We need a floor-mounted six-axis industrial robot arm with a hollow wrist. Our customers load and unload machine tools: the arm lifts blanks off a pallet, reaches through the machine door, turns the part and brings it back, three shifts a day. Plan on 3,000 a year. The control cabinet is a separate project; it feeds the motors from a 200 V three-phase supply.

It has to carry 25 kg, gripper included, with the load's centre up to 100 mm ahead of the tool face and 100 mm off its axis. Reach is 1,831 mm from the upright axis to the wrist centre. The first three axes should each do 180 degrees a second, the next two 360 and the tool axis 600, also when the last two run together. The arm should swing through at least 300 degrees about the floor and repeat within ±0.05 mm. It must hold its pose when the power drops. Keep it under 280 kg, so the usual workshop crane can set it down. The gripper's hoses and cables snag on machine doors today. They need a clear way of at least 50 mm down the middle of the forearm and wrist. Expect coolant splash and 40 °C rooms; the body should be IP54.

Our floor plates have four M16 anchors on a 292 mm square. Existing grippers fit an 85 mm pilot with eight M5 on a 70 mm circle and one 5 mm dowel. We have our own milling, turning, grinding and sheet metal, and the usual suppliers nearby for forging, extrusion, moulding, casting of all sorts, stamping, welding, gear cutting, heat treatment, coating and printing.

# The design

**What 25 kg at full reach asks of each joint**

I number the axes J1 to J6 from floor to tool. The tool face lies 90 mm ahead of the wrist centre, so the load's centre can stand 190 mm ahead of J5 and 100 mm aside.
- J5: 245 N × √(0.19² + 0.10²) m = 53 N m. J6: 245 × 0.10 = 25 N m.
- J2: the load alone gives 245 × 1.97 m = 483 N m. With the arm's own weight I estimate 1,260 N m, and 475 N m at J3.
- J1 lifts nothing but carries the tilt: an estimated 1,380 N m at rest and 3,750 N m while J2 starts or brakes.

**Design decisions**

1. **Reach from two nearly equal links.** J2 stands 75 mm ahead of J1, the lower arm is 840 mm long, and the wrist centre lies 890 mm ahead of J3 and 215 mm above it: 75 + 840 + √(890² + 215²) = 1,831 mm. If J4 crossed J3, the J3 drive would stand in the way of the gripper's lines. The 215 mm offset lets them enter straight from behind.

2. **A free middle, with the wrist drives on one side.** Lines outside the arm would snag as before. Motors at the elbow would need nested drive tubes round the 50 mm way, each with its bearings. So the forearm's barrel ends 520 mm ahead of J3, and a side arm carries the J5 and J6 motors. The head hangs on one crossed roller bearing, 90 × 130 × 16 mm. That bearing takes all the tilt: an estimated 20 kN at the peaks, against a static rating of 45.3 kN. The bores are 57 mm throughout. Between barrel and head the way is open on the far side, and the side arm's rim comes to 25 mm from the axis.

3. **Hypoid gears round the hollow joints.** A motor on the J4 axis would block the lines. A slanted motor drives a 2:1 spur pair and a 30:1 hypoid ring round the hub. J5 has the same train. J6 has 2:1, 15:1 and a 4:3 bevel pair round the bore, 40:1 in all.

4. **J1 is hollow too.** A motor on its axis would push the cables outside, where they would wrap through the whole swing. The motor stands 140 mm off the axis, and a pinion of 42 teeth drives a gear of 98 on a hollow 52:1 cycloidal reducer. I choose that unit by tilt: its bearings take 3,920 N m in starts and stops. J2 could peak at 4,000 N m and overrun that, so the controller caps it at 3,000. With the arm stretched upward, J2 then loads the shoulder with about 2,100 N, 240 mm above those bearings. With 120 N m from the weight, the tilt is 3,000 + 500 + 120 = 3,620 N m. When other axes start or brake at the same time, the controller slows the move to keep the tilt under 3,750 N m.

5. **One arm beside the shoulder, not a fork.** A fork would need a second bearing where the J2 motor sits. The reducers' main bearings carry a single arm, which is a closed box about 150 × 106 mm with 14 mm walls. At J2's cap of 3,000 N m, a plain box of that size sees 3,000,000 / 240,000 mm³ = 12.5 MPa. Notches, fatigue and the tilt on the J2 and J3 bearings still have to be worked out.

6. **Motors matched to torque and speed.**

| Axis | Motor × ratio × efficiency | Needed | Top speed |
|---|---|---|---|
| J1 | 7.2 × 121.3 × 0.85 = 740 N m | starts and stops | 210°/s at 4,250 rpm |
| J2 | 14 × 131 × 0.82 = 1,500 N m | 1,260 N m | 210°/s at 4,590 rpm |
| J3 | 6 × 105 × 0.83 = 520 N m | 475 N m | 265°/s at 4,640 rpm |
| J4 | 1.9 × 60 × 0.75 = 85 N m | 60 N m | 420°/s at 4,200 rpm |
| J5 | 1.9 × 60 × 0.75 = 85 N m | 53 N m | 420°/s at 4,200 rpm |
| J6 | 1.9 × 40 × 0.68 = 52 N m | 25 N m | 720°/s at 4,800 rpm |

   The J2 and J3 reducers are rated 1,570 and 600 N m. J5 also turns the J6 train. With J5 at 360°/s and J6 at 600°/s, the J6 motor runs at (60 + 133) × 30 = 5,800 rpm, inside its 6,000. The J6 torque also reacts on J5 with 25 × 3/4 = 19 N m, so J5 needs no more than 72 of its 85 N m.

7. **End stops.** A 28 mm steel pin in the turret meets a lug on the base at ±170°. It is meant to bend before the casting gives, and is then replaced. Ductile iron suits the lug, since it yields where grey iron would snap. J2 and J3 end on small polyurethane buffers.

8. **Coolant out, and caps that stand the heat.** Gear rooms have O-rings and lip seals; covers sit on NBR gaskets, except the elbow cover, which only screens the J4 motor, itself IP67. A pipe that turns with the forearm separates the gripper's lines from the motor bay, which breathes through a membrane. The encoder caps sit on the motors' hot ends, so they are of PBT-GF30. Each has a raised triangle, 40 mm a side, with the hot-surface sign printed on it in yellow and black.

9. **Cables that twist or roll.** The main harness rises through a 52 mm liner in J1, then hangs in loops of 980 mm past J2 and 720 mm past J3. The J5 and J6 leads wind about twice round the J4 pipe like a clock spring, so no lead drags in the hub.

**Making 3,000 a year**

- Base and turret: ductile iron, sand cast round cores, generally with 2° draft and 3 mm of stock on machined faces.
- Lower arm, elbow housing, forearm, wrist housing and head: A356, gravity die cast, with sand cores for the closed hollows. The volume repays metal dies.
- Forearm and wrist covers: A380, pressure die cast, with 3 and 2.5 mm walls. Battery and elbow covers: moulded ABS. Encoder caps: moulded PBT-GF30, with the sign pad-printed.
- Hubs, sleeve, liners, rings and flange: turned; bearing seats and steel seal tracks are ground.
- Spur gears: 16MnCr5, hobbed and hardened.
- Connector plate, rear plate, brackets, pinion clamps and shims: laser-cut. Gear case and motor plates: milled 6061. Gaskets: die-cut.
- Bought: six servo motors with brakes, three cycloidal reducers, lapped hypoid and bevel sets, bearings, seals, connectors, buffers and screws.

**Assembly and service**

1. Bolt the J1 reducer to the base from below; add centre gear, turret, lined sleeve and motor, then the connector plate and the batteries with their cover.
2. Fit the J2 reducer and motor, then the lower arm with its buffers.
3. Join the J3 reducer to the elbow housing, then both to the arm; add the motor.
4. Push in the J4 drive, built on the bench. Fit hub, bearing and ring gear as a unit, and bolt on the forearm through the housing's open back.
5. Draw the wrist leads through the hub, fit the pipe, tie the leads to it and close the back.
6. Build the wrist on the bench: bearing and clamp ring, head from below, hub and gears from above, pinions, motors. Bolt it on.
7. Add the harness and the grease, then the remaining covers; zero and run in.

The main harness is replaced whole: its inserts, 29 mm across, pass the J1 liner one at a time. Grease plugs are reached from outside.

**Check against the brief**

- 25 kg at the stated offset: not shown yet. J3 is closest at an estimated 475 of 520 N m; weighed parts must confirm it, or its motor must grow. Peak torques still have to be agreed with the reducer maker.
- Reach: met, 1,831 mm.
- Speeds: met if 200 V suffices under load, with at least 210°/s for 180, 420 for 360 and 720 for 600, also with J5 and J6 together at the brief's values. Their own top speeds can add up to 6,900 rpm at the J6 motor, so the controller must limit that case.
- Swing: met, 340° between the stops for 300° needed; the controller ends it slightly earlier.
- Repeatability ±0.05 mm: to be tested. The J1 gear pair's play alone gives ±0.018 mm at full reach.
- Three shifts a day: open; the life of gears, bearings and moving cables must be calculated for a typical cycle.
- Holding without power: every motor has a spring brake; to be tested with the load.
- Mass: met, 250 of 280 kg.
- Clear way: met, 57 mm in the bores and 25 mm from the axis at the side arm's rim, where the other side is open: 25 + 28.5 = 53.5 mm for 50.
- No snagging on machine doors: missed, since the lines lie open between barrel and head.
- 200 V: not shown under load. The motors induce at most 185 V at their top speeds, and the drop in their windings has to be added. If the sum is more than the amplifier can give, they need other windings.
- IP54 and 40 °C: to be tested. The motors' rear ends may reach about 100 °C in a 40 °C room. That burns a hand, so the caps of the J1 to J3 motors carry hot-surface signs, and service must wait until they have cooled. Their NBR gaskets are at their limit there and must become FKM.
- Anchors and gripper face: met, with anchor holes on a 292 mm square, an 85 mm pilot and eight M5 on a 70 mm circle. The 5 mm dowel hole lies on that circle too; the buyer has to confirm its place.

Weak spots:
- The J2 and J3 buffers take 20 to 30 J, for jogging or a sinking arm. A full-speed run carries about 1,230 and 420 J, so there the limits and brakes must act. Should they fail, the buffers can't hold the arm: J2 and J3 need steel stops that crush, sized for those energies, the motors' push and the arm's weight. Their stroke has to be worked out, long enough to spare J1's bearings, and costs some swing.
- The gripper's lines lie open for some 390 mm between barrel and head. A door could still catch them, so the side arm needs a removable shell, wide enough for the lines to bow as J5 turns. How far it can run before a folded-back gripper strikes it has to be worked out; next to the head they stay open, and the buyer has still to be asked whether that will do.
- The J1 reducer's bearings have little in hand: 3,750 of 3,920 N m of tilt, and that only because the controller limits it. This costs acceleration: at full reach, J2's cap leaves 1,740 instead of 2,740 N m to start the arm upward. Before release, the tilt needs a sum with true masses, and the cabinet's project must take on the limits.
- The J6 bearing is also tight, with an estimated 9.7 kN on a static rating of 15.5 kN. Its life, at a dynamic rating of only 8.8 kN, decides whether it must be larger.

Not yet in the model that follows:
- Crushing stops: these hold up its release.
- Shell: needed before the dies of forearm and wrist housing are cut.
- FKM gaskets under the encoder caps: needed before the gaskets are ordered.

design.py (build123d, millimetres) builds the pieces and their assembly, and ends with product, the parts list, where each made piece names the folder of its shop programs. Its other words: bodies: what moves as one, the first standing still; joins: how the copies of a body hold; joints: a tree, each at 0 in the pose drawn; stops: copies that meet at the end of a range; couples: gears, screws, belts and cables; cables: drawn only; order: each copy with the way it comes from, and how far; show: about six seconds of the product at work; stands: false if it is held, hung or bolted down; mounted: what a wall, door or bench holds; yearly: how many are made in a year; spec: the ratings, loads, sizes and flows of such a product; drives: what moves each axis; tools: tool points with their payload; tolerances: datums, sizes and fits that matter, by piece. Part 1 of 5:

FILE: design.py
"""Six-axis industrial robot with a hollow wrist: 25 kg, reach 1831 mm.

Each link is drawn in its own frame, X forward, Y to the robot's left, Z up; only the lower arm lies along X, with Y forward and Z to the left.
In forearm, wrist and head Z points to the side arm, along J5.
"""

import math
from bisect import bisect
from collections import defaultdict, namedtuple
from contextlib import contextmanager
from functools import cache, partial
from itertools import accumulate

from build123d import *


# ---------------------------------------------------------------- sizes
SHOULDER_X, SHOULDER_Z = 75, 425  # J2 from J1 and from the floor
ARM_LENGTH = 840  # J2 to J3
ELBOW_OFFSET = 215  # J3 to J4
FOREARM_LENGTH = 890  # J3 to the wrist centre
FLANGE_X = 90  # wrist centre to tool face
PASSAGE = 57  # bore for the tool's lines
BASE_TURN = -113
J1, J2, J3, J4, J5 = -67, -37, 9, 90, -70

DRAFT = 2
STOCK = 3  # on machined faces of castings
LEAD, FLARE = 0.6, 2.5  # lead-in chamfers; mouths that cables leave
EDGE_BREAK = 0.4  # on the cut edges of the large castings; small pieces are tumbled
LUG = 3  # of covers, under their screws
PLAY, WIDE_PLAY = 0.04, 0.1  # off the spigot: of turned pilots up to 100, and of larger or milled ones
DOWEL_SLIP, DOWEL_POSITION = 0.02, 0.02  # a pair of dowels is tight in one piece and slips into the other; the zone that each hole lies in
DRILL_POINT = 140
WASHERS = {8: (8.4, 16, 1.6), 12: (13, 24, 2.5)}  # ISO 7089, where a joint's screws bear on aluminium

Metric = namedtuple("Metric", "pitch core clear head sink key")
M = {
    3: Metric(0.5, 2.5, 3.4, 5.5, 6, 2.5),
    4: Metric(0.7, 3.3, 4.5, 7, 7.5, 3),
    5: Metric(0.8, 4.2, 5.5, 8.5, 10, 4),
    6: Metric(1, 5, 6.6, 10, 11, 5),
    8: Metric(1.25, 6.8, 9, 13, 15, 6),
    10: Metric(1.5, 8.5, 11, 16, 18, 8),
    12: Metric(1.75, 10.2, 13.5, 18, 20, 10),
}

# Servo motors: side, diagonal, length, pilot, bolt circle, screw, shaft, key width and reach, end screw, shaft length, shoulder, power socket
Motor = namedtuple("Motor", "side diagonal length pilot circle screw shaft key key_to end_screw shaft_length seat socket")
J1_MOTOR = Motor(130, 166, 120, 110, 145, 8, 24, 8, 15.3, 8, 42, 22, 23)
J2_MOTOR = Motor(160, 206, 182, 130, 180, 10, 28, 8, 17.3, 8, 42, 22, 40)
J3_MOTOR = Motor(100, 132, 145, 80, 115, 8, 19, 6, 12.3, 6, 42, 22, 23)
WRIST_MOTOR = Motor(60, 80, 128, 50, 70, 5, 9, 3, 5.9, 4, 28, 17, 17)
ENCODER_SOCKET = 12
MOTOR_FLANGE, MOTOR_PILOT = 12, 3
OIL_SEAL = 5  # height and width of the lip seal on a motor's shaft
Cap = namedtuple("Cap", "side corner height")
CAPS = {J1_MOTOR: Cap(124, 60, 30), J2_MOTOR: Cap(156, 76, 42), J3_MOTOR: Cap(99, 22, 45)}
BOARD_PLUG, ENCODER_LEAD = (20, 0), (33, 15)
CORD, SLOT_SHARE, DEPTH_SHARE = 2, 1.4, 0.75  # O-rings: squeezed by 25%, in grooves that they fill to 75%
CORD_SLOT, CORD_DEPTH = SLOT_SHARE * CORD, DEPTH_SHARE * CORD
GASKET_T, GASKET_SET = 1, 0.8  # flat gaskets, free and fitted
SEAL_PRESS = 0.2  # oversize of shaft seals, DIN 3760
CLAMP_GAP = 0.25  # under a clamp ring, so that it bears on the bearing alone, even on one that is 0.12 narrow
BOARD_D, BOARD_T, BOARD_CIRCLE, BOARD_LIFT = 58, 1.6, 49, 6

# Cycloidal reducers: outside, pilot, output, case and output bolts, crank circle, crank eye, input gear, case face, main bearings
# That of J1 is chosen by its tilting moment: 1380 N m with the arm at reach, 3750 at the most while J2 starts or brakes
Reducer = namedtuple("Reducer", "od pilot out circle screw out_circle out_screw crank eye sun flange bearing")
J1_REDUCER = Reducer(250, 208, 176, 232, 10, 140, 12, 68, 13, 92, 60, (164, 196, 12))
J2_REDUCER = Reducer(238, 200, 170, 218, 10, 120, 12, 48, 18, 28, 25, (164, 184, 11))
J3_REDUCER = Reducer(172, 138, 116, 154, 8, 84, 8, 33, 12, 20, 25, (102, 122, 11))
REDUCER_LENGTH, REDUCER_PINS = 66, 40
J1_RATIO, J2_RATIO, J3_RATIO = 52, 131, 105
CARRIER_Y, CASE_Y, MOTOR_Y = -98, -73, 25  # J2 and J3: faces of carrier, case and motor

# Gears
J1_MODULE, J1_PINION_TEETH, CENTRE_TEETH = 2, 42, 98
SPUR_MODULE, PINION_TEETH, WHEEL_TEETH = 1, 20, 40
BACKLASH = 0.05  # of the module, in a pair: each gear gives half. At full reach J1 loses 0.018 each way
J1_CENTRES = J1_MODULE * (J1_PINION_TEETH + CENTRE_TEETH) / 2
SPUR_CENTRES = SPUR_MODULE * (PINION_TEETH + WHEEL_TEETH) / 2
J1_PINION_W, END_WASHER = 21, 4
# Hypoid sets: ratio, the pinion's offset, and the radii between which the ring has its teeth
Hypoid = namedtuple("Hypoid", "ratio offset inner outer")
J4_HYPOID, J5_HYPOID, J6_HYPOID = Hypoid(30, 35, 55, 66), Hypoid(30, 31, 49, 60), Hypoid(15, -19, 27, 37)
STARTS, PINION_D, ENGAGED, TIP_ROOM, HYPOID_PLAY = 2, 22, 2.5, 0.4, 0.06
FLANKS = (15, 30)  # pressure angles toward the pinion's tip and toward its shank
PINION_RISE = PINION_D / 2 - ENGAGED  # of its axis over the ring's face
BEVEL_MODULE, BEVEL_TEETH, BEVEL_FACE, BEVEL_BACKLASH = 2.2, (30, 40), 7.5, 0.02
SPLINE_D, SPLINE_TEETH, SPLINE_LENGTH = 20, 18, 18  # DIN 5480 20 x 1 x 18: 46 MPa on the flanks at the peak of J6
SEALS = {60: (80, 8), 61: (69, 5), 70: (90, 10), 80: (100, 10), 85: (93, 6), 100: (115, 7), 110: (130, 12)}  # shaft: outside, width
TAPER_BORE, TAPER_OD, TAPER_W, CUP_W, CUP_BORE, CUP_ANGLE = 20, 42, 15, 11.5, 32.8, 14  # bearing 32004 X, ISO 355
CONE_SHOULDER, CUP_SHOULDER, CAGE_ROOM = 26, 36, 39  # the last is the shoulder at a cup's thin face, where the cage stands out
SHORT_SPACER, LONG_SPACER = 5, 55  # between the cups of a pair, which stand back to back
PRELOAD = 0.03  # the spacer between the cones is ground to its pair, this much short
GEAR_SHIM = 0.5  # middle size: the shims behind the pinions' collars set tooth contact, those under the rings backlash
WHEEL_BORE, WHEEL_KEY, WHEEL_KEY_TO, WHEEL_HUB, WHEEL_LENGTH = 17, 5, 10.8, 4, 14
KEY_LENGTH, KEY_SEAT = 12, 5.5
NUT_THREAD, NUT_D, NUT_T = 15, 25, 7
CENTRE_BEARING = (80, 100, 10)  # 6816

# Ranges; those of J1 to J3 end at buffered stops. J3 is counted against the arm.
# The buffers of J2 and J3 catch an arm that is jogged too far or sinks with its brake lifted; from speed, limits and brakes stop it
J1_RANGE, J2_RANGE, J3_RANGE = (-170, 170), (-100, 160), (-90, 165)
Dog = namedtuple("Dog", "x r angle")  # on the lower arm: its joint, and its place about that joint
J2_DOG, J3_DOG = Dog(0, 152, -30), Dog(ARM_LENGTH, 116, 228)
DOG_LENGTH, DOG_WIDTH, DOG_TOP, LUG_TOP, STOP_RIB = 36, 40, -79, -96, 14
STOP_BUFFER, STOP_BUFFER_Y = (20, 15, 6), -89
ZERO_D, ZERO_DEPTH = 4, 6

# Base
FOOT, FOOT_T, ANCHORS = 343, 22, 292
BASE_TOP, BASE_CEILING, COLLAR_TOP, BASE_WALL = 150, 132, 186, 14
PAD = 173  # machined pads at the front, back and right
PANEL_W, PANEL_H, PANEL_Z, PANEL_T = 170, 116, 74, 5
SLEEVE_OD, SLEEVE_BORE, SLEEVE_Z, SLEEVE_TOP, SLEEVE_CIRCLE = 70, 60, 134, 270, 85
SLEEVE_LINER_BORE, INLET_Z, GREASE_WAY = 52, 139, 8
WEEP_D, WEEP_ANGLE = 6, 135  # the weep hole in the collar

# Turret
TURRET_R, TURRET_Z, DECK_SEAT, TURRET_PARTING, DECK_Z, J1_MOTOR_Z = 136, 210, 260, 262, 270, 274
J1_MOTOR_ANGLE, RING_RIBS = 158, (-57, -43)
LEDGE_DROP = 10  # of the J1 motor's ledge, under the parting
DECK_ANGLES = (30, 45, 60, 75, 90, 105, 120, -60, -75, -90, -105, -120)
STOP_R, STOP_ANGLE, STOP_Z, STOP_LENGTH = 169, -6.5, 246, 56
STOP_D, STOP_SOCKET, STOP_SLEEVE, STOP_LUG = 28, 45, 36, 22.4
CENTRE_CIRCLE, CENTRE_Z, CENTRE_W, CENTRE_BEARING_Z = 108, 233, 12, 246

# Lower arm: x along it, y forward, z to the left. Rows: x, y from, y to, z from, z to, fullness inside and outside
ARM_PARTING, ARM_WALL, ARM_FLANGE = -142, 14, 23
ARM_ROWS = [
    (0, -116, 116, -214, -100, 5, 3.2),
    (60, -119, 92, -214, -100, 5, 3),
    (130, -126, 54, -213, -100, 4, 2.9),
    (225, -148, 16, -212, -101, 4, 2.8),
    (350, -172, -14, -211, -102, 5, 2.8),
    (465, -177, -24, -210, -103, 5, 2.8),
    (580, -164, -13, -209, -103, 5, 2.8),
    (680, -139, 14, -208, -103, 5, 2.8),
    (770, -106, 56, -206, -102, 5, 3),
    (840, -84, 84, -204, -101, 5, 3.2),
]
ARM_CLIPS, ARM_CLIP_Z = ((300, -104), (640, -92)), -215
ARM_BOSSES, ARM_HOLES, ARM_HOLES_Z = ((257, -110), (320, -127)), ((504, -144), (560, -136)), -103.5  # tapped, for the user's fittings

# Elbow housing and J4, along X from J3
HOUSING_BACK, HOUSING_FRONT, HOUSING_R = 100, 280, 140
TOP_PAD_Z = ELBOW_OFFSET + HOUSING_R + 5
CARRIER_X, J4_PINION_X, J4_BEARING_X = 170, 216, 250
J4_BEARING = (80, 165, 22)
J4_INNER_CIRCLE, J4_OUTER_CIRCLE, J4_ROOM = 97, 148, 136
J4_SLANT, J4_SEAT = 35, 92
CASE_SPIGOT, CASE_NOSE, CASE_HEIGHT, PLATE_T = 52, 24, 32, 10
CASE_SCREWS, CASE_DOWELS = ((-20, 28), (-20, -28), (68, 12)), ((68, 24), (68, -24))
SEAL_RING_CIRCLE, REAR_D, REAR_CIRCLE, REAR_T, LINER_CIRCLE = 181, 252, 236, 4, 100
REAR_SCREWS = 8  # close enough to squeeze the rear plate's gasket all round
REAR_X = HOUSING_BACK - GASKET_SET - REAR_T  # the rear plate's outer face
# A pipe that turns with the forearm takes the tool's lines from the rear plate to the barrel's mouth, sealed at both ends
PIPE_D, PIPE_X, PIPE_LENGTH, PIPE_LEAD, PIPE_CLIP_X, HUB_BORE, LINER_D = 60, 97, 427, 0.5, 470, 73, 88
# The leads of J5 and J6 come in through the rear plate, wind round the pipe like a clock spring, and are tied to it
LEADS, LEAD_PITCH, LEAD_BEND, TIES_X = (6, 5, 6, 5), 6.5, 18, (157, 362, 392)
ENTRY_R, ENTRY_ANGLE, ENTRY_WINDOW, ENTRY_SCREWS, ENTRY_T, SPIRAL_TURNS = 78, -10, 34, ((0, -24), (0, 24)), 12, 2
COVER_BOSSES, COVER_BOSS_Y = ((158, 212), (232, 205)), 148
J4_PLUG_X, J4_PLUG_R, J4_PLUG_ANGLE = 212, 135, 54

# Forearm, along X from J3
FOREARM_BACK, BARREL_END, FOREARM_END = 305, 520, 690
FOREARM_HALF, FOREARM_WALL, FOREARM_FLANGE = 76, 8, 20
SEAM_Z, SEAM_SLOPE = 83, 9  # the cover's seam at the forearm's back
LID_SCREWS = [(x, y) for x in (58, 195, 335) for y in (-68, 68)]
LID_BOSS = 14  # under each of them, wide and deep

# Wrist and head, from the wrist centre
WRIST_BACK = FOREARM_END + PLATE_T - FOREARM_LENGTH
WRIST_R, WRIST_TOP, WRIST_PARTING = 76, 127, 100
WRIST_ROWS = [
    (-196, -76, 76, 28, 144, 9, 9),
    (-176, -76, 76, 29, 144, 9, 9),
    (-156, -73, 73, 50, 143, 7, 6),
    (-130, -68, 68, 70, 142, 5, 4),
    (-95, -66, 66, 70, 141, 5, 4),
    (-55, -72, 72, 56, 138, 7, 7),
    (0, -78, 78, 54, 134, 9, 9),
]
WRIST_SCREWS = ((-50, 38), (0, 38), (50, 38), (-61, 135), (61, 135))
WRIST_DOWELS = ((-25, 38), (25, 38))
J5_PINION_Z, J6_PINION_Z, J6_MOTOR_LEAN = 109, 112.5, 24
CLAMP_SIDE, CLAMP_T, CLAMP_PILOT, CLAMP_SCREWS = 48, 6, 2, ((-19, 19), (19, -19))
# The J5 bearing carries the head and both ring gears: 20 kN of its static 45.3 at the peaks of J5 and J6 together, 8.5 of its dynamic 31.4 at rated torques
J5_BEARING, J5_BEARING_Z, J5_CIRCLE, J5_CLAMP_CIRCLE = (90, 130, 16), 68, 81, 141
J5_BEARING_TOP = J5_BEARING_Z + J5_BEARING[2]
J5_FLANGE, J5_FLANGE_T, J5_SHOULDER, J5_SHOULDER_T, J5_ROOM, J5_SPIGOT = 98, 4, 122, 6, 134, 4
J5_RING_Z, J5_WEB, WRIST_UNDER = J5_BEARING_TOP + J5_FLANGE_T, 4.5, J5_BEARING_Z - J5_SPIGOT + CLAMP_GAP
J6_BEARING, J6_BEARING_X, NOSE_CIRCLE = (80, 96, 8), 58, 104
HEAD_R, HEAD_BACK, HEAD_FRONT, TRACK_D = 56, 16, 70, 100
HEAD_TOP, NECK_D, HEAD_POCKET, HEAD_FLOOR = J5_BEARING_Z - CLAMP_GAP, 92, 71, 36
FLANGE_D, TOOL_CIRCLE, WRIST_LID_CIRCLE = 85, 70, 143

# ---------------------------------------------------------------- helpers
X, Y, Z = Vector(1, 0, 0), Vector(0, 1, 0), Vector(0, 0, 1)
SLOPE = math.tan(math.radians(DRAFT))


def at_x(x):
    """A plane across X, with coordinates y, z."""
    return Plane.YZ.offset(x)


def at_y(y):
    """A plane across Y, with coordinates x, z; it looks to -Y."""
    return Plane.XZ.offset(-y)


def at_z(z):
    return Plane.XY.offset(z)


def polar(r, angle, about=(0, 0)):
    return (about[0] + r * math.cos(math.radians(angle)), about[1] + r * math.sin(math.radians(angle)))


def ring(d, count, start=0, about=(0, 0)):
    return [polar(d / 2, start + 360 * k / count, about) for k in range(count)]


def grid(w, h, about=(0, 0)):
    return [(about[0] + i * w / 2, about[1] + j * h / 2) for i, j in ((-1, -1), (1, -1), (1, 1), (-1, 1))]


def rect(x0, x1, y0, y1, r=0):
    return [(x0, y0, r), (x1, y0, r), (x1, y1, r), (x0, y1, r)]


def spots(plane, points):
    return [plane.from_local_coords(tuple(p)) for p in points]


def outline(corners):
    """A face within corners (x, y) or (x, y, radius)."""
    points, bends = [Vector(*c[:2]) for c in corners], []
    for k, corner in enumerate(corners):
        here, radius = points[k], corner[2] if len(corner) > 2 else 0
        back, on = (points[k - 1] - here).normalized(), (points[(k + 1) % len(points)] - here).normalized()
        if radius:
            half = math.acos(back.dot(on)) / 2
            leg, rise = radius / math.tan(half), radius / math.sin(half) - radius
            bends.append((here + back * leg, here + (back + on).normalized() * rise, here + on * leg))
        else:
            bends.append((here,))
    edges = []
    for bend, following in zip(bends, bends[1:] + bends[:1]):
        if len(bend) == 3:
            edges.append(Edge.make_three_point_arc(*bend))
        edges.append(Edge.make_line(bend[-1], following[0]))
    return Face(Wire(edges))


def inset(corners, by):
    """Corners that run anticlockwise, moved inward."""
    points, moved = [Vector(*c[:2]) for c in corners], []
    for k, corner in enumerate(corners):
        a = Z.cross(points[k] - points[k - 1]).normalized()
        b = Z.cross(points[(k + 1) % len(points)] - points[k]).normalized()
        spot = points[k] + (a + b) * (by / (1 + a.dot(b)))
        radius = corner[2] if len(corner) > 2 else 0
        moved.append((spot.X, spot.Y, radius and max(radius - by * math.copysign(1, a.cross(b).Z), 0.5)))
    return moved


def skin(sections, ruled=False):
    """A solid through sections (plane, corners)."""
    return Solid.make_loft([(plane * outline(corners)).outer_wire() for plane, corners in sections], ruled)


def drafted(plane, corners, height, edge=0, draft=DRAFT):
    """A pad that stands on the plane (hangs under it, if height is negative), with its far edge rounded."""
    far = plane.offset(height)
    pad = skin([(plane, corners), (far, inset(corners, abs(height) * math.tan(math.radians(draft))))], True)
    rim = [e for e in pad.edges() if abs(far.to_local_coords(e.center()).Z) < 1e-4]
    return pad.fillet(edge, rim) if edge else pad


def prism(plane, corners, height):
    return Solid.extrude(plane * outline(corners), plane.z_dir * height)


def turned(profile, plane=Plane.XY):
    """A solid of revolution about the plane's normal, from corners (radius, height)."""
    return plane * Solid.revolve(Plane.XZ * outline(profile), 360, Axis.Z)


def tube(bore, od, z0, z1, lead=0, plane=Plane.XY):
    a, b = bore / 2, od / 2
    outer = [(b - lead, z0), (b, z0 + lead), (b, z1 - lead), (b - lead, z1)] if lead else [(b, z0), (b, z1)]
    inner = [(a + lead, z1), (a, z1 - lead), (a, z0 + lead), (a + lead, z0)] if lead and bore else [(a, z1), (a, z0)]
    return turned(outer + inner, plane)


def facing(at, axis):
    return Plane(Vector(at), z_dir=axis)


def boss(at, axis, d, height, edge=2):
    """A round pad with draft; d is its size at the top."""
    return turned([(0, 0), (d / 2 + height * SLOPE, 0), (d / 2, height, edge), (0, height)], facing(at, axis))


# Machined features. "axis" points out of the metal, toward the tool.
class Seat(namedtuple("Seat", "at axis steps stock cored", defaults=(0, 0))):
    """A stepped bore. steps: (diameter, depth), or (diameter, depth, "H7") for a fit with a lead-in."""

    def solids(self):
        profile, top = [(0, self.stock)], self.stock
        for d, depth, *fit in self.steps:
            profile += [(d / 2 + LEAD, top), (d / 2, top - LEAD)] if fit else [(d / 2, top)]
            profile.append((d / 2, top := -depth))
        return [turned(profile + [(0, top)], facing(self.at, self.axis))]


class Tapped(namedtuple("Tapped", "points axis size depth through fine", defaults=(0, 0))):
    """Tapped holes. through: how deep the core hole goes, if it breaks through; fine: the pitch, if not coarse."""

    pitch = property(lambda self: self.fine or M[self.size].pitch)
    core = property(lambda self: self.size - self.fine if self.fine else M[self.size].core)
    drilled = property(lambda self: self.through or self.depth + 2 * self.pitch)

    def solids(self):
        r, c = self.size / 2, self.core / 2
        tip = self.drilled + c / math.tan(math.radians(DRILL_POINT / 2))
        profile = [(0, 0.2), (r, 0.2), (r, -self.depth), (c, -self.depth), (c, -self.drilled), (0, -tip)]
        return [turned(profile, facing(p, self.axis)) for p in self.points]


class Drilled(namedtuple("Drilled", "points axis d depth sink sink_height reamed", defaults=(0, 0, False))):
    """Plain holes. The points lie where the screw heads bear; a counterbore rises from there."""

    def solids(self):
        r = self.d / 2
        mouth = [(0, self.sink_height), (self.sink / 2, self.sink_height), (self.sink / 2, 0), (r, 0)] if self.sink else [(0, 0.2), (r, 0.2)]
        tip = self.depth + r / math.tan(math.radians(DRILL_POINT / 2))
        return [turned(mouth + [(r, -self.depth), (0, -tip)], facing(p, self.axis)) for p in self.points]


class Flat(namedtuple("Flat", "plane corners height")):
    """A milled face or pocket: its floor lies in the plane. Sharp corners mean that it is open all round."""

    axis = property(lambda self: self.plane.z_dir * math.copysign(1, self.height))

    def solids(self):
        return [prism(*self)]


class Spigot(namedtuple("Spigot", "at axis steps around")):
    """A stepped round that stands proud. steps: (diameter, depth); all within "around" is cleared."""

    def solids(self):
        profile, top = [(self.around / 2, 0)], 0
        for d, depth in self.steps:
            profile += [(d / 2 - LEAD, top), (d / 2, top - LEAD), (d / 2, top := -depth)]
        return [turned(profile + [(self.around / 2, top)], facing(self.at, self.axis))]


class Gland(namedtuple("Gland", "d z cord axis", defaults=(CORD, -Z))):
    """The groove of an O-ring round a spigot on Z."""

    root = property(lambda self: self.d - 2 * DEPTH_SHARE * self.cord)
    width = property(lambda self: SLOT_SHARE * self.cord)
    size = property(lambda self: (math.floor(self.root), self.cord))

    def solids(self):
        return [tube(self.root, self.d + 1, self.z - self.width / 2, self.z + self.width / 2)]


def zero_hole(at, axis, d=ZERO_D, depth=ZERO_DEPTH):
    """One of two reamed holes that stand in line across a joint at its zero, for the pins of the mastering gauge"""
    return Drilled([Vector(at) + axis], axis, d, depth + 1, reamed=True)


def grease_port(at, axis, length, thread=11):
    """The hole of a taper plug, DIN 906 M10 x 1."""
    return Tapped([Vector(at) + axis * 2], axis, 10, thread + 2, length + 2, 1)


def clip_centre(d):
    """Where a P-clip holds something of that diameter, from the foot of its screw."""
    return (0, d / 2 + 15, d / 2 + 4)


def machine(features):
    """Cuts the features from the part that is being built."""
    for feature in features.values():
        add(feature.solids(), mode=Mode.SUBTRACT, clean=False)


def section(x, y0, y1, z0, z1, above, below, mid):
    """A full, rounded outline across X, widest at height mid, with draft both ways from there."""
    y, half, edges = (y0 + y1) / 2, (y1 - y0) / 2, []
    turns = [k * math.pi / 400 for k in range(401)]
    for high, power in ((z1 - mid, above), (z0 - mid, below)):
        lean = min(SLOPE * abs(high), 0.6 * half)
        rise = [abs(math.sin(t)) ** (2 / power) if 0 < k < 400 else 0 for k, t in enumerate(turns)]
        side = [math.copysign(abs(math.cos(t)) ** (2 / power), math.cos(t)) for t in turns]
        fine = [Vector(x, y + (half - lean * r) * s, mid + high * r) for s, r in zip(side, rise)]
        run = [0, *accumulate((b - a).length for a, b in zip(fine, fine[1:]))]
        marks = [(bisect(run, s := run[-1] * k / 16) - 1, s) for k in range(1, 16)]
        points = [fine[0], *(fine[i] + (fine[i + 1] - fine[i]) * ((s - run[i]) / (run[i + 1] - run[i])) for i, s in marks), fine[-1]]
        ways = [Vector(0, -lean, way * high).normalized() * (run[-1] / 16) for way in (1, -1)]
        edges.append(Edge.make_spline(points, ways, parameters=list(range(17)), scale=False))
    return Wire(edges)


def barrel(row, way):
    """Rows that close a limb round a joint's axis, from the row on that axis outward."""
    x, _, r, *rest = row
    return [(x + way * r * math.sin(a), -r * math.cos(a), r * math.cos(a), *rest) for a in map(math.radians, (14, 28, 42, 54, 65, 75, 83))]


def limb(rows, mid, count=30):
    """A smooth solid along X through the rows, resampled at even steps on curves that never overshoot them."""
    steps = [math.hypot(b[0] - a[0], max(abs(v - u) for u, v in zip(a[1:5], b[1:5]))) for a, b in zip(rows, rows[1:])]
    rates = [[(v - u) / h for u, v in zip(a, b)] for a, b, h in zip(rows, rows[1:], steps)]
    slopes = [rates[0], *([2 * p * q / (p + q) if p * q > 0 else 0 for p, q in zip(a, b)] for a, b in zip(rates, rates[1:])), rates[-1]]
    wires = []
    for i in range(count):
        s, k = i * sum(steps) / (count - 1), 0
        while k < len(steps) - 1 and s > steps[k]:
            s, k = s - steps[k], k + 1
        t, h = s / steps[k], steps[k]
        weights = ((1 + 2 * t) * (1 - t) ** 2, t * t * (3 - 2 * t), t * (1 - t) ** 2 * h, t * t * (t - 1) * h)
        row = [sum(w * v for w, v in zip(weights, values)) for values in zip(rows[k], rows[k + 1], slopes[k], slopes[k + 1])]
        wires.append(section(*row, mid))
    return Solid.make_loft(wires)


def crowned(rows, mid, keep):
    """The rows of a barrel, with their height drawn in toward the tip; keep: what is left there below and above mid."""
    shares = [((k + 1) / len(rows)) ** 2 for k in range(len(rows))]
    return [(*r[:3], *(mid + (z - mid) * (1 - (1 - f) * s) for z, f in zip(r[3:5], keep)), *r[5:]) for r, s in zip(rows, shares)]


def wedge(plane, back, front, size=400):
    """Between two faces across the plane's x, each with draft both ways from the plane."""
    fall = size * SLOPE
    corners = [(back, 0), (back + fall, -size), (front - fall, -size), (front, 0), (front - fall, size), (back + fall, size)]
    return plane * prism(at_y(size), corners, 2 * size)


def wells(points, d, floor, height, wall=0, root=0):
    """Tapered wells for a cover's screws, (x, y, the way that it is open); with wall, what stands round them on the inside."""
    low = -1 if wall else floor
    r = d / 2 + wall + (low - floor) * SLOPE
    well = drafted(at_z(low), rect(-r, 30, -r, r, r - 0.3), height - low, draft=-DRAFT)
    if root:
        well = well.fillet(root, well.edges().group_by(Axis.Z)[0])
    return [Pos(x, y) * Rot(0, 0, way) * well for x, y, way in points]


def blended(shape, radius):
    """The outside or the room of a moulded cover, with every crease above its rim rounded."""
    solids = []
    for solid in shape.solids():
        normals = defaultdict(list)
        for face in solid.faces():
            for edge in face.edges():
                normals[edge].append(face.normal_at(edge @ 0.5))
        solids.append(solid.fillet(radius, [edge for edge, pair in normals.items() if (edge @ 0.5).Z > 0.01 and pair[0].get_angle(pair[-1]) > 25]))
    return solids[0] if len(solids) == 1 else Compound(solids)


def outward(points):
    return [(x, y, math.degrees(math.atan2(y, x))) for x, y in points]


Form = namedtuple("Form", "outer room holes")  # a cover: its outside, its inside, and its screw holes


def with_wells(outer, room, points, size, wall, height, floor=LUG, root=0):
    d = M[size].head + 2.5
    holes = [tube(0, M[size].clear, -1, floor, plane=Plane((x, y, 0))) for x, y, _ in points]
    return Form(outer.cut(*wells(points, d, floor, height, root=root)), room.cut(*wells(points, d, floor, height, wall)), holes)


def hollowed(form):
    with BuildPart() as cover:
        add(form.outer)
        add([form.room, *form.holes], mode=Mode.SUBTRACT)
    return cover.part


# ---------------------------------------------------------------- bolt circles that two pieces share
DECK_BOLTS = [polar(J1_REDUCER.circle / 2, a) for a in DECK_ANGLES]
SLEEVE_BOLTS = ring(SLEEVE_CIRCLE, 4, 45)
CENTRE_BOLTS = ring(CENTRE_CIRCLE, 6)
J4_INNER_BOLTS = ring(J4_INNER_CIRCLE, 10)
SPINDLE_BOLTS, FOREARM_BOLTS = J4_INNER_BOLTS[::5], [p for k, p in enumerate(J4_INNER_BOLTS) if k % 5]
FOREARM_DOWELS = ring(J4_INNER_CIRCLE, 2, 90)
J4_OUTER_BOLTS = ring(J4_OUTER_CIRCLE, 10, J4_SLANT - 7)
LINER_BOLTS, REAR_BOLTS = ring(LINER_CIRCLE, 4), ring(REAR_CIRCLE, REAR_SCREWS, 180 / REAR_SCREWS)
J5_BOLTS, J5_DOWELS = [p for k, p in enumerate(ring(J5_CIRCLE, 12, 90)) if k % 6], ring(J5_CIRCLE, 2, 90)
CLAMP_BOLTS = ring(J5_CLAMP_CIRCLE, 12, 15)
WRIST_LID_BOLTS = ring(WRIST_LID_CIRCLE, 6)
NOSE_BOLTS = ring(NOSE_CIRCLE, 8, 22.5)
FLANGE_DOWEL, *FLANGE_BOLTS = ring(TOOL_CIRCLE, 8, 22.5)


# ---------------------------------------------------------------- base
def octagon(flat, corner, r):
    """flat, corner: how far the sides and the corner facets lie from the axis."""
    c = corner * math.sqrt(2) - flat
    return [(x, y, r) for x, y in ((flat, -c), (flat, c), (c, flat), (-c, flat), (-flat, c), (-flat, -c), (-c, -flat), (c, -flat))]


BASE_SECTIONS = ((FOOT_T - 6, 163, 188), (146, 150, 152))  # height, sides, corner facets
PANEL_SCREWS = [(y, PANEL_Z + z) for y in (-76, 0, 76) for z in (-50, 50)]
DOME_Z, DOME_PAD_TOP, DOME_SCREWS = 88, 168, grid(182, 70)
DOME_RIM = rect(-98, 98, -76, 76, 36)
BATTERY_SCREWS, GLAND_Z = ((-62, 0), (62, 0)), 34
BASE_EARTH = Vector(-84, -50, SLEEVE_Z)
BASE = dict(
    sole=Flat(at_z(0), rect(-184, 184, -184, 184), -STOCK - 1),
    sleeve_seat=Seat((0, 0, SLEEVE_Z), -Z, ((104, 0), (SLEEVE_OD, 21, "H7")), STOCK, SLEEVE_OD - 2 * STOCK),
    sleeve_screws=Tapped(spots(at_z(SLEEVE_Z), SLEEVE_BOLTS), -Z, 5, 10),
    carrier_screws=Drilled(spots(at_z(SLEEVE_Z), ring(J1_REDUCER.out_circle, 12, 15)), -Z, M[12].clear, 21, 22, STOCK),
    carrier_seat=Seat((0, 0, BASE_TOP + 3), Z, ((J1_REDUCER.od + 6, 0), (J1_REDUCER.out, 3, "H7")), STOCK, SLEEVE_OD),
    anchors=Drilled(spots(at_z(0), grid(ANCHORS, ANCHORS)), -Z, 18, FOOT_T + 1),  # for M16
    dowels=Drilled(spots(at_z(0), grid(318, 244)), -Z, 8, FOOT_T + 2, reamed=True),
    **{f"anchor_seat_{k + 1}": Seat(p, Z, ((34, 0),), 4) for k, p in enumerate(spots(at_z(FOOT_T - 2), grid(ANCHORS, ANCHORS)))},
    datum=Flat(at_x(PAD), rect(-95, 95, -5, 30), 6),
    back_pad=Flat(at_x(-PAD), rect(-100, 100, -5, TURRET_Z), -8),
    window=Flat(at_x(-136), rect(-68, 68, PANEL_Z - 40, PANEL_Z + 40, 12), 136 - PAD),
    panel_screws=Tapped(spots(at_x(-PAD), PANEL_SCREWS), -X, 5, 12),
    side_pad=Flat(at_y(-PAD), rect(-110, 110, -5, 175), 8),
    dome_screws=Tapped(spots(at_y(-PAD), [(x, DOME_Z + z) for x, z in DOME_SCREWS]), -Y, 5, 11),
    battery_screws=Tapped(spots(at_y(-PAD), [(x, DOME_Z + z) for x, z in BATTERY_SCREWS]), -Y, 5, 11),
    battery_gland=Tapped([Vector(0, -PAD, GLAND_Z)], -Y, 12, 11, 30, 1.5),
    earth_seat=Seat(BASE_EARTH, -Z, ((36, 0),), STOCK),
    earth_screw=Tapped([BASE_EARTH], -Z, 5, 9),
    grease_way=Drilled([Vector(J1_REDUCER.crank, 0, BASE_TOP)], Z, GREASE_WAY, BASE_TOP - INLET_Z),
)
BASE_JIG = dict(
    grease_inlet=grease_port((151.6, 0, INLET_Z), X, 153 - J1_REDUCER.crank),  # under the reducer, so that new grease rises through it
    j1_zero=zero_hole((0, -142, 176), -Y),
    # Coolant that runs in between collar and reducer leaves below the reducer's lip seal
    weep_hole=Drilled([Vector(*polar(145, WEEP_ANGLE), BASE_TOP + 5)], Vector(*polar(1, WEEP_ANGLE)), WEEP_D, 19),
)


@cache
def base_body():
    with BuildPart() as casting:
        floor = at_z(-STOCK)
        add(drafted(floor, rect(-FOOT / 2, FOOT / 2, -FOOT / 2, FOOT / 2, 22), FOOT_T + STOCK, 3))
        body = skin([(at_z(z), octagon(flat, corner, 24)) for z, flat, corner in BASE_SECTIONS], True)
        add(body.fillet(3, body.edges().group_by(Axis.Z)[-1]))
        fillet([e for e in casting.edges(Select.NEW) if abs(e.center().Z - FOOT_T) < 0.01], 4)
        add(turned([(0, 140), (146, 140), (141, COLLAR_TOP, 5), (0, COLLAR_TOP)]))
        add(drafted(floor, rect(-178.5, -100, -94, 94, 8), 145, 4, 1.2))  # for the connector plate
        add(drafted(floor, rect(-106, 106, -178.5, -80, 8), DOME_PAD_TOP + STOCK, 4, 1.2))  # for the battery cover
        add(drafted(floor, rect(140, 177, -88, 88, 4), 30, 2))  # locating edge
        add(drafted(at_z(100), rect(120, 153, -14, 14, 5), 54, 3))  # round the grease inlet
        lug = at_z(TURRET_Z - 4).rotated((0, 0, STOP_ANGLE))  # the J1 stop, with a buttress under the pin's way and a wall inside it
        add(drafted(lug, rect(-173, -132, -STOP_LUG / 2, STOP_LUG / 2, 3), -24, draft=-1))
        add(drafted(lug.offset(-70), rect(-174.5, -120, -34, 34, 20), 51, 1, 1))
        add(drafted(lug, rect(-143, -120, -30, 30, 3), -24, draft=-1))
        add(boss((0, 0, TURRET_Z), -Z, 258, TURRET_Z - BASE_TOP - 5, 3), mode=Mode.SUBTRACT)
    return casting.part


def base_room():
    """The core, with its print under the sole."""
    foot, top = octagon(165 - BASE_WALL, 193 - BASE_WALL, 16), octagon(151 - BASE_WALL, 155 - BASE_WALL, 16)
    room = skin([(at_z(-40), inset(foot, 3)), (at_z(-STOCK), foot), (at_z(BASE_CEILING), top)], True)
    return room.fillet(8, room.edges().group_by(Axis.Z)[-1]).fuse(boss((0, 0, BASE_CEILING - 1), Z, SLEEVE_OD - 2 * STOCK - 2, 50, 0))


def make_base():
    with BuildPart() as base:
        add(base_body())
        add(base_room(), mode=Mode.SUBTRACT)
        machine(BASE | BASE_JIG)
    return base.part


def battery_cover_form(wall=3, depth=96):
    crown = rect(-84, 84, -72, 6, 32)

    def shape(inside, edge):
        solid = skin([(at_z(-0.01 * inside), inset(DOME_RIM, inside)), (at_z(depth - inside), inset(crown, inside))], True)
        return solid.fillet(edge, solid.edges().group_by(Axis.Z)[-1])

    return with_wells(shape(0, 22), shape(wall, 22 - wall), [(x, y, 180 * (x < 0)) for x, y in DOME_SCREWS], 5, wall, depth + 1)


def make_battery_cover():
    return hollowed(battery_cover_form())


# ---------------------------------------------------------------- turret
SHOULDER = (SHOULDER_X, SHOULDER_Z)
J1_MOTOR_AT = polar(J1_CENTRES, J1_MOTOR_ANGLE)
BRACKET_SCREWS = ((-224, 30), (-224, 75))
J1_OUTLET = Vector(62, 68, DECK_Z - 1)  # for grease
STOP_AT = Vector(*polar(STOP_R, STOP_ANGLE), STOP_Z)
TRUNK_CLIP = Vector(11, 65, 290)
EYE_AT, DECK_EYE = (105, -42, 560), (-100, 132)
DRUM_ROWS = ((-76, 126, 207, -57), (-58, 132, 217, -64), (-28, 129, 227, -61), (0, 117, 228, -48), (20, 111, 212, -42))  # y, radius, front, back
FLARE_ROWS = ((TURRET_PARTING, -138), (350, -136), (425, -126), (485, -97), (528, -48), (548, 10))  # z, back


def arch(r, front, back):
    """The shoulder drum from the side: round above J2, and flared down to the deck."""
    crown = [(*polar(r / math.cos(math.radians(22.5)), a, SHOULDER), r - 4) for a in (22.5, 67.5, 112.5, 157.5)]
    return [(back, TURRET_PARTING, 0), (front, TURRET_PARTING, 0), *crown]


def joint_features(centre, reducer, motor, motor_turn):
    """What J2 and J3 have alike: the reducer on the right, the motor on the left."""
    x, z = centre
    return dict(
        reducer_seat=Seat((x, CASE_Y, z), -Y, ((reducer.od + 14, 0), (reducer.pilot, 10, "H7"), (reducer.pilot - 2, 30)), STOCK + 1, reducer.pilot - 8),
        reducer_screws=Tapped(spots(at_y(CASE_Y), ring(reducer.circle, 12, 15, centre)), -Y, reducer.screw, 20),
        motor_seat=Seat((x, MOTOR_Y, z), Y, ((motor.diagonal + 6, 0), (motor.pilot, 5, "H7"), (66, 31)), STOCK + 1, 60),
        motor_screws=Tapped(spots(at_y(MOTOR_Y), ring(motor.circle, 4, 45 + motor_turn, centre)), Y, motor.screw, 2 * motor.screw + 1),
    )


def gear_room(centre, reducer):
    """The cored room of J2 or J3. Round that of J3 the wall stays thick enough to feed the reducer's flange as it freezes."""
    r, depth = reducer.pilot / 2 - 1 - STOCK, MOTOR_Y - CASE_Y - 2 * reducer.screw - 8
    wall = [(r + 14, 27, 6), (r + 6, depth, 10)] if reducer is J2_REDUCER else [(r + 5, 35, 6), (r + 5, depth, 10)]
    profile = [(0, -24), (r - 1.5, -24), (r + 0.5, -STOCK - 1), (r, 27, 3), *wall, (30, depth), (29, 120), (0, 120)]
    return turned(profile, facing((centre[0], CASE_Y, centre[1]), Y))


def buffer_face(dog, way):
    """On the lower arm: the face of the buffer on one side of a dog."""
    return Pos(dog.x, 0) * Rot(0, 0, dog.angle) * Plane((dog.r, way * (DOG_WIDTH / 2 + STOP_BUFFER[1]), STOP_BUFFER_Y), x_dir=X, z_dir=Y * way).location


def stop_lug(dog, way, arm, foot, length):
    """What that buffer meets when the lower arm stands at the place "arm"; it rises from y = foot."""
    height = foot - LUG_TOP
    face = DOG_WIDTH / 2 + STOP_BUFFER[1] - (foot - DOG_TOP) * SLOPE
    corners = rect(dog.r - DOG_LENGTH / 2, dog.r + DOG_LENGTH / 2, *sorted((way * face, way * (face + length))), 5)
    return arm * Pos(dog.x, 0) * Rot(0, 0, dog.angle) * drafted(at_z(foot), corners, -height, 2)


def arm_on_turret(angle):
    return Pos(SHOULDER_X, 0, SHOULDER_Z) * Rot(0, angle, 0) * UPRIGHT


def arm_on_elbow(angle):
    return Rot(0, angle, 0) * Pos(0, 0, -ARM_LENGTH) * UPRIGHT


UPRIGHT = Plane((0, 0, 0), x_dir=Z, z_dir=Y).location
VENT_WAY = Vector(-math.sin(math.radians(21)), 0, math.cos(math.radians(21)))
TURRET = dict(
    sole=Flat(at_z(TURRET_Z), rect(-186, 140, -140, 140), -STOCK - 1),
    j1_seat=Seat((0, 0, TURRET_Z), -Z, ((J1_REDUCER.pilot, 8, "H7"), (206, 37), (CENTRE_BEARING[1], 46.2, "H7"), (90, 57, "H7"), (74, 64)), 0, 66),
    stop_seat=Seat(STOP_AT, -Z, ((STOP_SLEEVE + 7, 0), (STOP_D, STOP_SOCKET, "H7")), 16),
    deck_screws=Drilled(spots(at_z(DECK_SEAT), DECK_BOLTS), Z, M[10].clear, 51, M[10].sink, 18),
    j1_motor_pad=Flat(at_z(J1_MOTOR_Z), rect(-250, J1_MOTOR_AT[0] + 66, J1_MOTOR_AT[1] - 67, J1_MOTOR_AT[1] + 67, 18), STOCK + 1),
    j1_motor_seat=Seat((*J1_MOTOR_AT, J1_MOTOR_Z), Z, ((J1_MOTOR.pilot, 4, "H7"), (94, J1_MOTOR.seat + J1_PINION_W + END_WASHER + J1_MOTOR.end_screw + 3))),  # 3 under the pinion's screw
    j1_motor_screws=Tapped(spots(at_z(J1_MOTOR_Z), ring(J1_MOTOR.circle, 4, 45, J1_MOTOR_AT)), Z, 8, 12),  # blind, for one lies over the gear room
    gate=Flat(at_z(250), rect(-260, -237, -5, 110, 10), 28),
    bracket_screws=Tapped(spots(at_z(J1_MOTOR_Z), BRACKET_SCREWS), Z, 8, 14, 26),
    j1_plug_seat=Seat(J1_OUTLET, Z, ((20, 0),), 2),
    j1_plug=Tapped([J1_OUTLET], Z, 10, 15, 18, 1),
    clip_seat=Seat(TRUNK_CLIP, Z, ((30, 0),), STOCK + 1),
    clip_screw=Tapped([TRUNK_CLIP], Z, 6, 12),
    eye_seat=Seat(EYE_AT, Z, ((38, 0),), STOCK + 1),
    eye_bolt=Tapped([Vector(EYE_AT)], Z, 10, 20),
    deck_eye_seat=Seat((*DECK_EYE, J1_MOTOR_Z), Z, ((46, 0),), STOCK + 1),
    deck_eye_bolt=Tapped([Vector(*DECK_EYE, J1_MOTOR_Z)], Z, 10, 25, 28),
    **joint_features(SHOULDER, J2_REDUCER, J2_MOTOR, 45),
)
TURRET_JIG = dict(
    grease_inlet=grease_port(*spots(at_y(DRUM_ROWS[-1][0]), [polar(95, -45, SHOULDER)]), Y, 30),  # low; the outlet is in the arm, beyond the reducer
    grease_vent=grease_port(Vector(SHOULDER_X, -14, SHOULDER_Z) + VENT_WAY * 123.5, (VENT_WAY + Y * 0.42).normalized(), 26),
    j1_zero=zero_hole((0, 1.5 - TURRET_R, 220), -Y),
    j2_zero=zero_hole((209.5, -60, SHOULDER_Z), X),
)


def cable_arch():
    """The cored arch over the J1 bore, and the pocket under the drum."""
    pocket = [(10, DECK_Z + 1, 5), (188, DECK_Z + 1, 10), (184, 368, 5), (150, 329, 30), (90, 304, 60), (10, 318, 5)]
    return drafted(at_z(DECK_Z), rect(-90, 40, -40, 80, 34), 58, 26).fuse(drafted(at_y(40), pocket, 97, 3, 1), tube(0, 66, CENTRE_BEARING_Z - 2, DECK_Z + 5))


@cache
def turret_casting(cored=True):
    mx, my = J1_MOTOR_AT
    with BuildPart() as casting:
        add(skin([(at_y(y), arch(*row)) for y, *row in DRUM_ROWS]))
        add(skin([(at_z(z), rect(back, 60, -73 + (z - TURRET_PARTING) / 50, -43 - (z - TURRET_PARTING) / 50, 8)) for z, back in FLARE_ROWS]))
        add(turned([(0, TURRET_Z - STOCK), (TURRET_R - 2, TURRET_Z - STOCK), (TURRET_R, TURRET_PARTING), (TURRET_R - 1, DECK_Z, 6), (0, DECK_Z)]))
        add(skin([(at_z(222), rect(60, 122, -52, 8, 20)), (at_z(246), rect(60, 198, -58, 14, 24)), (at_z(TURRET_PARTING), rect(60, 218, -64, 20, 28))], True))  # chin
        add(drafted(at_y(14), [(*p, 30) for p in ring(240, 4, 0, SHOULDER)], 14 - MOTOR_Y - STOCK, 2))  # the J2 motor's seat
        add(drafted(at_z(TURRET_PARTING), rect(-152, -110, -72, -44, 9), 158, 3, 1.2))  # the rib behind the flare
        rib = [(0, TURRET_Z + 2), (12, TURRET_Z + 2, 6), (14, TURRET_PARTING), (13.5, DECK_Z - 1, 5), (0, DECK_Z - 1)]
        add([turned(rib, Plane((*polar(TURRET_R - 7, a), 0))) for a in RING_RIBS])  # under the arm's hub
        add(boss(Vector(EYE_AT) - Z * 22, Z, 30, 22 + STOCK))
        add([stop_lug(J2_DOG, way, arm_on_turret(end), -66, length) for way, end, length in zip((-1, 1), J2_RANGE, (36, 30))])
        if cored:
            add([cable_arch(), gear_room(SHOULDER, J2_REDUCER)], mode=Mode.SUBTRACT)
        add([boss(STOP_AT + Z * 18, Z, 2 * STOP_D, STOP_SOCKET - 10, 6), boss(TRUNK_CLIP - Z * 24, Z, 22, 24 + STOCK)])
        pad = [(-239, 12, 10), (mx - 64, my - 66, 14), (mx + 65, my - 66, 20), (mx + 65, my + 66, 20), (mx - 64, my + 66, 14), (-239, 93, 10)]
        for corners in (pad, rect(DECK_EYE[0] - 17, DECK_EYE[0] + 17, my + 30, DECK_EYE[1] + 17, 16)):
            add([drafted(at_z(TURRET_PARTING), corners, J1_MOTOR_Z + STOCK - TURRET_PARTING), drafted(at_z(TURRET_PARTING), corners, -LEDGE_DROP, 5)])
        add(boss((mx, my, TURRET_PARTING - 2), -Z, 110, TURRET_PARTING - TURRET_Z + 1, 8))
        add(turned([(0, 200), (101, 200), (99, 253, 4), (61, 253, 3), (60, CENTRE_BEARING_Z - 2), (0, CENTRE_BEARING_Z - 2)]), mode=Mode.SUBTRACT)
    return casting.part


def make_turret():
    with BuildPart() as turret:
        add(turret_casting())
        machine(TURRET | TURRET_JIG)
    return turret.part


def cap_screws(motor):
    return ring(CAPS[motor].side - 11, 4)


def encoder_cap_form(motor, wall=2.5, step=7, root=1.2):
    side, corner, height = CAPS[motor]

    def shape(inside):
        rim = inset(rect(-side / 2, side / 2, -side / 2, side / 2, corner), inside)
        crown = turned([(0, 10), (0.3 * side + 5 - inside, 10), (0.3 * side - inside, height - inside, 5 - inside), (0, height - inside)])
        return blended(drafted(at_z(-0.01 * inside), rim, height - step - inside, 9 - inside, 3).fuse(crown), root + inside)

    outer = shape(0)
    if motor is J2_MOTOR:  # three short ribs at the top
        outer = blended(outer.fuse(*[Rot(0, 0, a) * drafted(at_z(height - step - 1), rect(42, 67, -1, 1, 0.9), 5, 0.5) for a in (211, 225, 239)]), root / 2)
    outer, room, holes = with_wells(outer, shape(wall), outward(cap_screws(motor)), 4, wall, height - step + 0.5, root=root)
    if motor is J3_MOTOR:  # ribs wall off the corners, which lie over the motor's screw channels
        room = room.cut(*[Rot(0, 0, a) * drafted(at_z(-1), rect(45.8, 47.4, -30, 30), height, draft=-0.6) for a in (45, 135, 225, 315)])
    return Form(outer, blended(room, root), holes)


def make_encoder_cap(motor):
    """With a raised triangle, tip up, on which the hot-surface sign is printed in yellow and black."""
    corners = [(*p, 2) for p in ring(46, 3, 225 if motor is J2_MOTOR else 270)]
    with BuildPart() as cap:
        add(hollowed(encoder_cap_form(motor)))
        add(drafted(at_z(CAPS[motor].height - 0.5), corners, 1))
    return cap.part


# ---------------------------------------------------------------- lower arm
ARM_HUBS = ((0, J2_REDUCER, 214), (ARM_LENGTH, J3_REDUCER, 152))  # x, reducer, boss
ARM_FACE, ARM_SEAT, HUB_RELIEF = CARRIER_Y + 4, CARRIER_Y - ARM_FLANGE, 54
BUMPER_AT = Vector(275, 10, ARM_PARTING)

ARM = dict(
    j2_seat=Seat((0, 0, ARM_FACE), Z, ((224, 0), (J2_REDUCER.out, 4, "H7")), STOCK + 1),
    j3_seat=Seat((ARM_LENGTH, 0, ARM_FACE), Z, ((162, 0), (J3_REDUCER.out, 4, "H7")), STOCK + 1),
    j2_screws=Drilled(spots(at_z(ARM_SEAT), ring(J2_REDUCER.out_circle, 12, 15)), -Z, M[12].clear, ARM_FLANGE + 1, WASHERS[12][1] + 1, 4),
    j3_screws=Drilled(spots(at_z(ARM_SEAT), ring(J3_REDUCER.out_circle, 12, 15, (ARM_LENGTH, 0))), -Z, M[8].clear, ARM_FLANGE + 1, WASHERS[8][1] + 1, 4),
    lower_pad=Seat((*ARM_CLIPS[0], ARM_CLIP_Z), -Z, ((34, 0),), STOCK + 1),
    upper_pad=Seat((*ARM_CLIPS[1], ARM_CLIP_Z), -Z, ((34, 0),), STOCK + 1),
    clip_screws=Tapped(spots(at_z(ARM_CLIP_Z), ARM_CLIPS), -Z, 6, 12),
    boss_holes=Tapped(spots(at_z(CARRIER_Y), ARM_BOSSES), Z, 6, 12),
    upper_holes=Tapped(spots(at_z(ARM_HOLES_Z), ARM_HOLES), Z, 6, 9),
    gate=Flat(at_z(ARM_PARTING - 10), rect(400, 490, -202, -178, 10), 24),
    datum_holes=Drilled(spots(at_z(CARRIER_Y), [p for x, *_ in ARM_HUBS for p in ring(34, 3, 0, (x, 0))]), Z, 9, ARM_FLANGE + 4),  # they hold it while it is milled
)
BUFFER_SEATS = [Plane(buffer_face(dog, way)).offset(-STOP_BUFFER[1]) for dog in (J2_DOG, J3_DOG) for way in (-1, 1)]
ARM_JIG = dict(
    bumper=Tapped([BUMPER_AT], Y, 8, 18, 26),
    **{f"stop_buffer_{k + 1}": Tapped([seat.offset(0.5).origin], seat.z_dir, STOP_BUFFER[2], 14) for k, seat in enumerate(BUFFER_SEATS)},
    **{f"grease_outlet_{k + 2}": grease_port((x, 0, ARM_SEAT - 2), -Z, ARM_FLANGE + 6) for k, (x, *_) in enumerate(ARM_HUBS)},
    j2_zero=zero_hole((0, 114, -120), Y),
    j3_zero=zero_hole((ARM_LENGTH, -83, -120), -Y),
)


@cache
def arm_body():
    keep = (0.45, 0.8)
    rows = crowned(barrel(ARM_ROWS[0], -1), ARM_PARTING, keep)[::-1] + ARM_ROWS + crowned(barrel(ARM_ROWS[-1], 1), ARM_PARTING, keep)
    with BuildPart() as body:
        add(limb(rows, ARM_PARTING, 56))
        add([boss((x, 0, ARM_PARTING + 2), Z, d, ARM_FACE + STOCK - ARM_PARTING - 2) for x, _, d in ARM_HUBS])
        add([boss((*p, -180), -Z, 26, -180 - ARM_CLIP_Z + STOCK) for p in ARM_CLIPS])
        add([boss(BUMPER_AT - Y * 20, Y, 32, 20), *(drafted(at_z(ARM_PARTING), rect(418, 472, -180.5, -168, 2), h) for h in (8, -8))])
        add([boss((*p, -110), Z, 20, 12, 3) for p in ARM_BOSSES])
        for dog in (J2_DOG, J3_DOG):
            corners = rect(dog.r - DOG_LENGTH / 2, dog.r + DOG_LENGTH / 2, -DOG_WIDTH / 2, DOG_WIDTH / 2, 6)
            add(Pos(dog.x, 0) * Rot(0, 0, dog.angle) * drafted(at_z(ARM_PARTING), inset(corners, (ARM_PARTING - STOP_BUFFER_Y + STOP_BUFFER[0] / 2) * SLOPE), DOG_TOP - ARM_PARTING, 2))
        add([turned([(10, ARM_FACE + 5), (11, ARM_FACE - 9, 1), (HUB_RELIEF / 2, ARM_FACE - 9, 2), (HUB_RELIEF / 2 + 1, ARM_FACE + 5)], Plane((x, 0, 0))) for x, *_ in ARM_HUBS], mode=Mode.SUBTRACT)
        add([boss((x, 0, ARM_FACE + 5), -Z, reducer.out - 8, 6.5) for x, reducer, _ in ARM_HUBS], mode=Mode.SUBTRACT)
    return body.part


@cache
def arm_room():
    """One core: the hollow shank, and the bolt wells that hold it."""
    w = ARM_WALL
    rows = [(x, y0 + w, y1 - w, z0 + w, z1 - w, above, below) for x, y0, y1, z0, z1, above, below in ARM_ROWS[3:-2]]
    rows = [(25, -84, 70, -180, -126, 4, 2.8), (75, -105, 66, -197, -124, 5, 2.8), (130, -111, 38, -197, -118, 4, 2.8), *rows, (750, -92, 24, -190, -122, 4, 2.8), (815, -34, 28, -180, -131, 3, 2.8)]
    with BuildPart() as room:
        add(limb(rows, ARM_PARTING - 6))
        add([boss((x, 0, -250), Z, reducer.out_circle + M[reducer.out_screw].sink + 9, 250 + ARM_SEAT - 2, 4) for x, reducer, _ in ARM_HUBS])
        add([turned([(0, -184), (r - 8, -184, 14), (r, -150, 20), (r, ARM_SEAT - 4, 8), (0, ARM_SEAT - 4)], Plane((x, 0, 0))) for x, r in ((0, 98), (ARM_LENGTH, 67))])
    return room.part


def make_lower_arm():
    with BuildPart() as arm:
        add(arm_body())
        add(arm_room(), mode=Mode.SUBTRACT)
        machine(ARM | ARM_JIG)
    return arm.part


# ---------------------------------------------------------------- elbow housing
J4_CENTRE = (0, ELBOW_OFFSET)
J4_PLANE = Plane((0, 0, ELBOW_OFFSET), x_dir=Z, z_dir=X)
J4_OUT = Vector(0, *polar(1, J4_SLANT - 90))  # along the hypoid pinion, toward its motor
J4_SIDE = Vector(0, *polar(1, J4_SLANT))
J4_DRIVE = Plane(Vector(J4_PINION_X, 0, ELBOW_OFFSET) + J4_OUT * J4_SEAT + J4_SIDE * J4_HYPOID.offset, x_dir=-X, z_dir=J4_OUT)
HOUSING_PROFILE = [(0, HOUSING_BACK - 10), (118, HOUSING_BACK - 10), (HOUSING_R - 3, HOUSING_BACK + 5, 16), (HOUSING_R + 2, 195, 150), (117, 268, 25), (96, HOUSING_FRONT + 8), (0, HOUSING_FRONT + 8)]
WEB = [(0, -86, 0), (100, -86, 60), (254, -28, 40), (278, 50, 40), (278, 170, 0), (108, 170, 0), (108, 84, 14), (0, 80, 0)]
NECK = [(0, -80, 20), (84, -72, 50), (244, 72, 50), (244, 190, 20), (112, 190, 20), (112, 80, 14), (0, 76, 20)]
SHELF_SCREWS = ((-24, 74), (24, 74))
ELBOW_BUFFER, HARNESS_HOLE, HARNESS_HOLE_D, WEB_Y = Vector(HOUSING_FRONT, 0, 52), (232, 18), 50, -3
BREATHER_AT, BREATHER_WAY, BREATHER_BOSS = Vector(201, 0, -51), X.rotate(Axis.Y, 70), 76
WEB_HOLES = ((121, -46), (106, -66))  # for the user's fittings
ELBOW = dict(
    **joint_features((0, 0), J3_REDUCER, J3_MOTOR, 0),
    plugs=Tapped(spots(at_y(MOTOR_Y), [polar(60, a) for a in (180, 270)]), Y, 10, 10, 34, 1),
    shelf_pad=Flat(at_y(MOTOR_Y), rect(-50, 50, 50, 100, 10), -STOCK - 1),
    shelf_screws=Tapped(spots(at_y(MOTOR_Y), SHELF_SCREWS), Y, 6, 12),
    web_holes=Tapped(spots(at_y(MOTOR_Y), WEB_HOLES), Y, 6, 12),
    cover_pads=Flat(at_y(COVER_BOSS_Y), rect(140, 250, 190, 228), -STOCK - 1),
    cover_screws=Tapped(spots(at_y(COVER_BOSS_Y), COVER_BOSSES), Y, 5, 11),
    harness_hole=Seat(*spots(at_y(WEB_Y), [HARNESS_HOLE]), -Y, ((HARNESS_HOLE_D, 29),), 0.5),
    front=Flat(at_x(HOUSING_FRONT), rect(-108, 108, 30, ELBOW_OFFSET + 108), 7),
    bearing_seat=Seat((HOUSING_FRONT, 0, ELBOW_OFFSET), X, ((J4_BEARING[1] + WIDE_PLAY, HOUSING_FRONT - J4_BEARING_X, "H7"), (J4_ROOM, 102)), 0, J4_ROOM - 2 * STOCK),
    bearing_screws=Tapped(spots(at_x(J4_BEARING_X), [(y, ELBOW_OFFSET + z) for y, z in J4_OUTER_BOLTS]), X, 5, 10),
    seal_ring_screws=Tapped(spots(at_x(HOUSING_FRONT), ring(SEAL_RING_CIRCLE, 6, 30, J4_CENTRE)), X, 5, 10),
    back=Seat((HOUSING_BACK, 0, ELBOW_OFFSET), -X, ((268, 0),), 7, 212),
    rear_screws=Tapped(spots(at_x(HOUSING_BACK), [(y, ELBOW_OFFSET + z) for y, z in REAR_BOLTS]), -X, 5, 11),
    carrier_seat=Seat((CARRIER_X, 0, ELBOW_OFFSET), -X, ((162, 0), (J4_ROOM, 10, "H7")), STOCK + 1, J4_ROOM - 2 * STOCK),
    carrier_screws=Tapped(spots(at_x(CARRIER_X), ring(J4_OUTER_CIRCLE, 6, J4_SLANT, J4_CENTRE)), -X, 5, 11),
    case_pad=Flat(J4_DRIVE, rect(-36, 80, -39, 39, 12), 6),
    case_seat=Seat(J4_DRIVE.origin, J4_OUT, ((CASE_SPIGOT, CASE_NOSE + 2, "H7"), (40, 56))),
    case_screws=Tapped(spots(J4_DRIVE, CASE_SCREWS), J4_OUT, 6, 16),
    buffer_stud=Tapped([ELBOW_BUFFER], X, 8, 18),
)
J4_PLUG_AT, J4_PLUG_WAYS = Vector(J4_PLUG_X, *J4_CENTRE), [Vector(0, *p) for p in ring(2, 2, J4_PLUG_ANGLE)]
ELBOW_JIG = dict(
    **{f"grease_{port}": grease_port(J4_PLUG_AT + way * J4_PLUG_R, way, J4_PLUG_R + 2 - J4_ROOM / 2) for port, way in zip(("outlet", "inlet"), J4_PLUG_WAYS)},
    breather=Tapped([BREATHER_AT], BREATHER_WAY, 12, 13, 88, 1.5),  # into the hollow neck, and so to the forearm's motor bay
    j3_zero=zero_hole((-92, -62, 0), -X),
    j4_zero=zero_hole((184, 0, TOP_PAD_Z), Z),
)


def j4_housing(grown=0):
    return turned([(r and r + grown, *rest) for r, *rest in HOUSING_PROFILE], J4_PLANE)
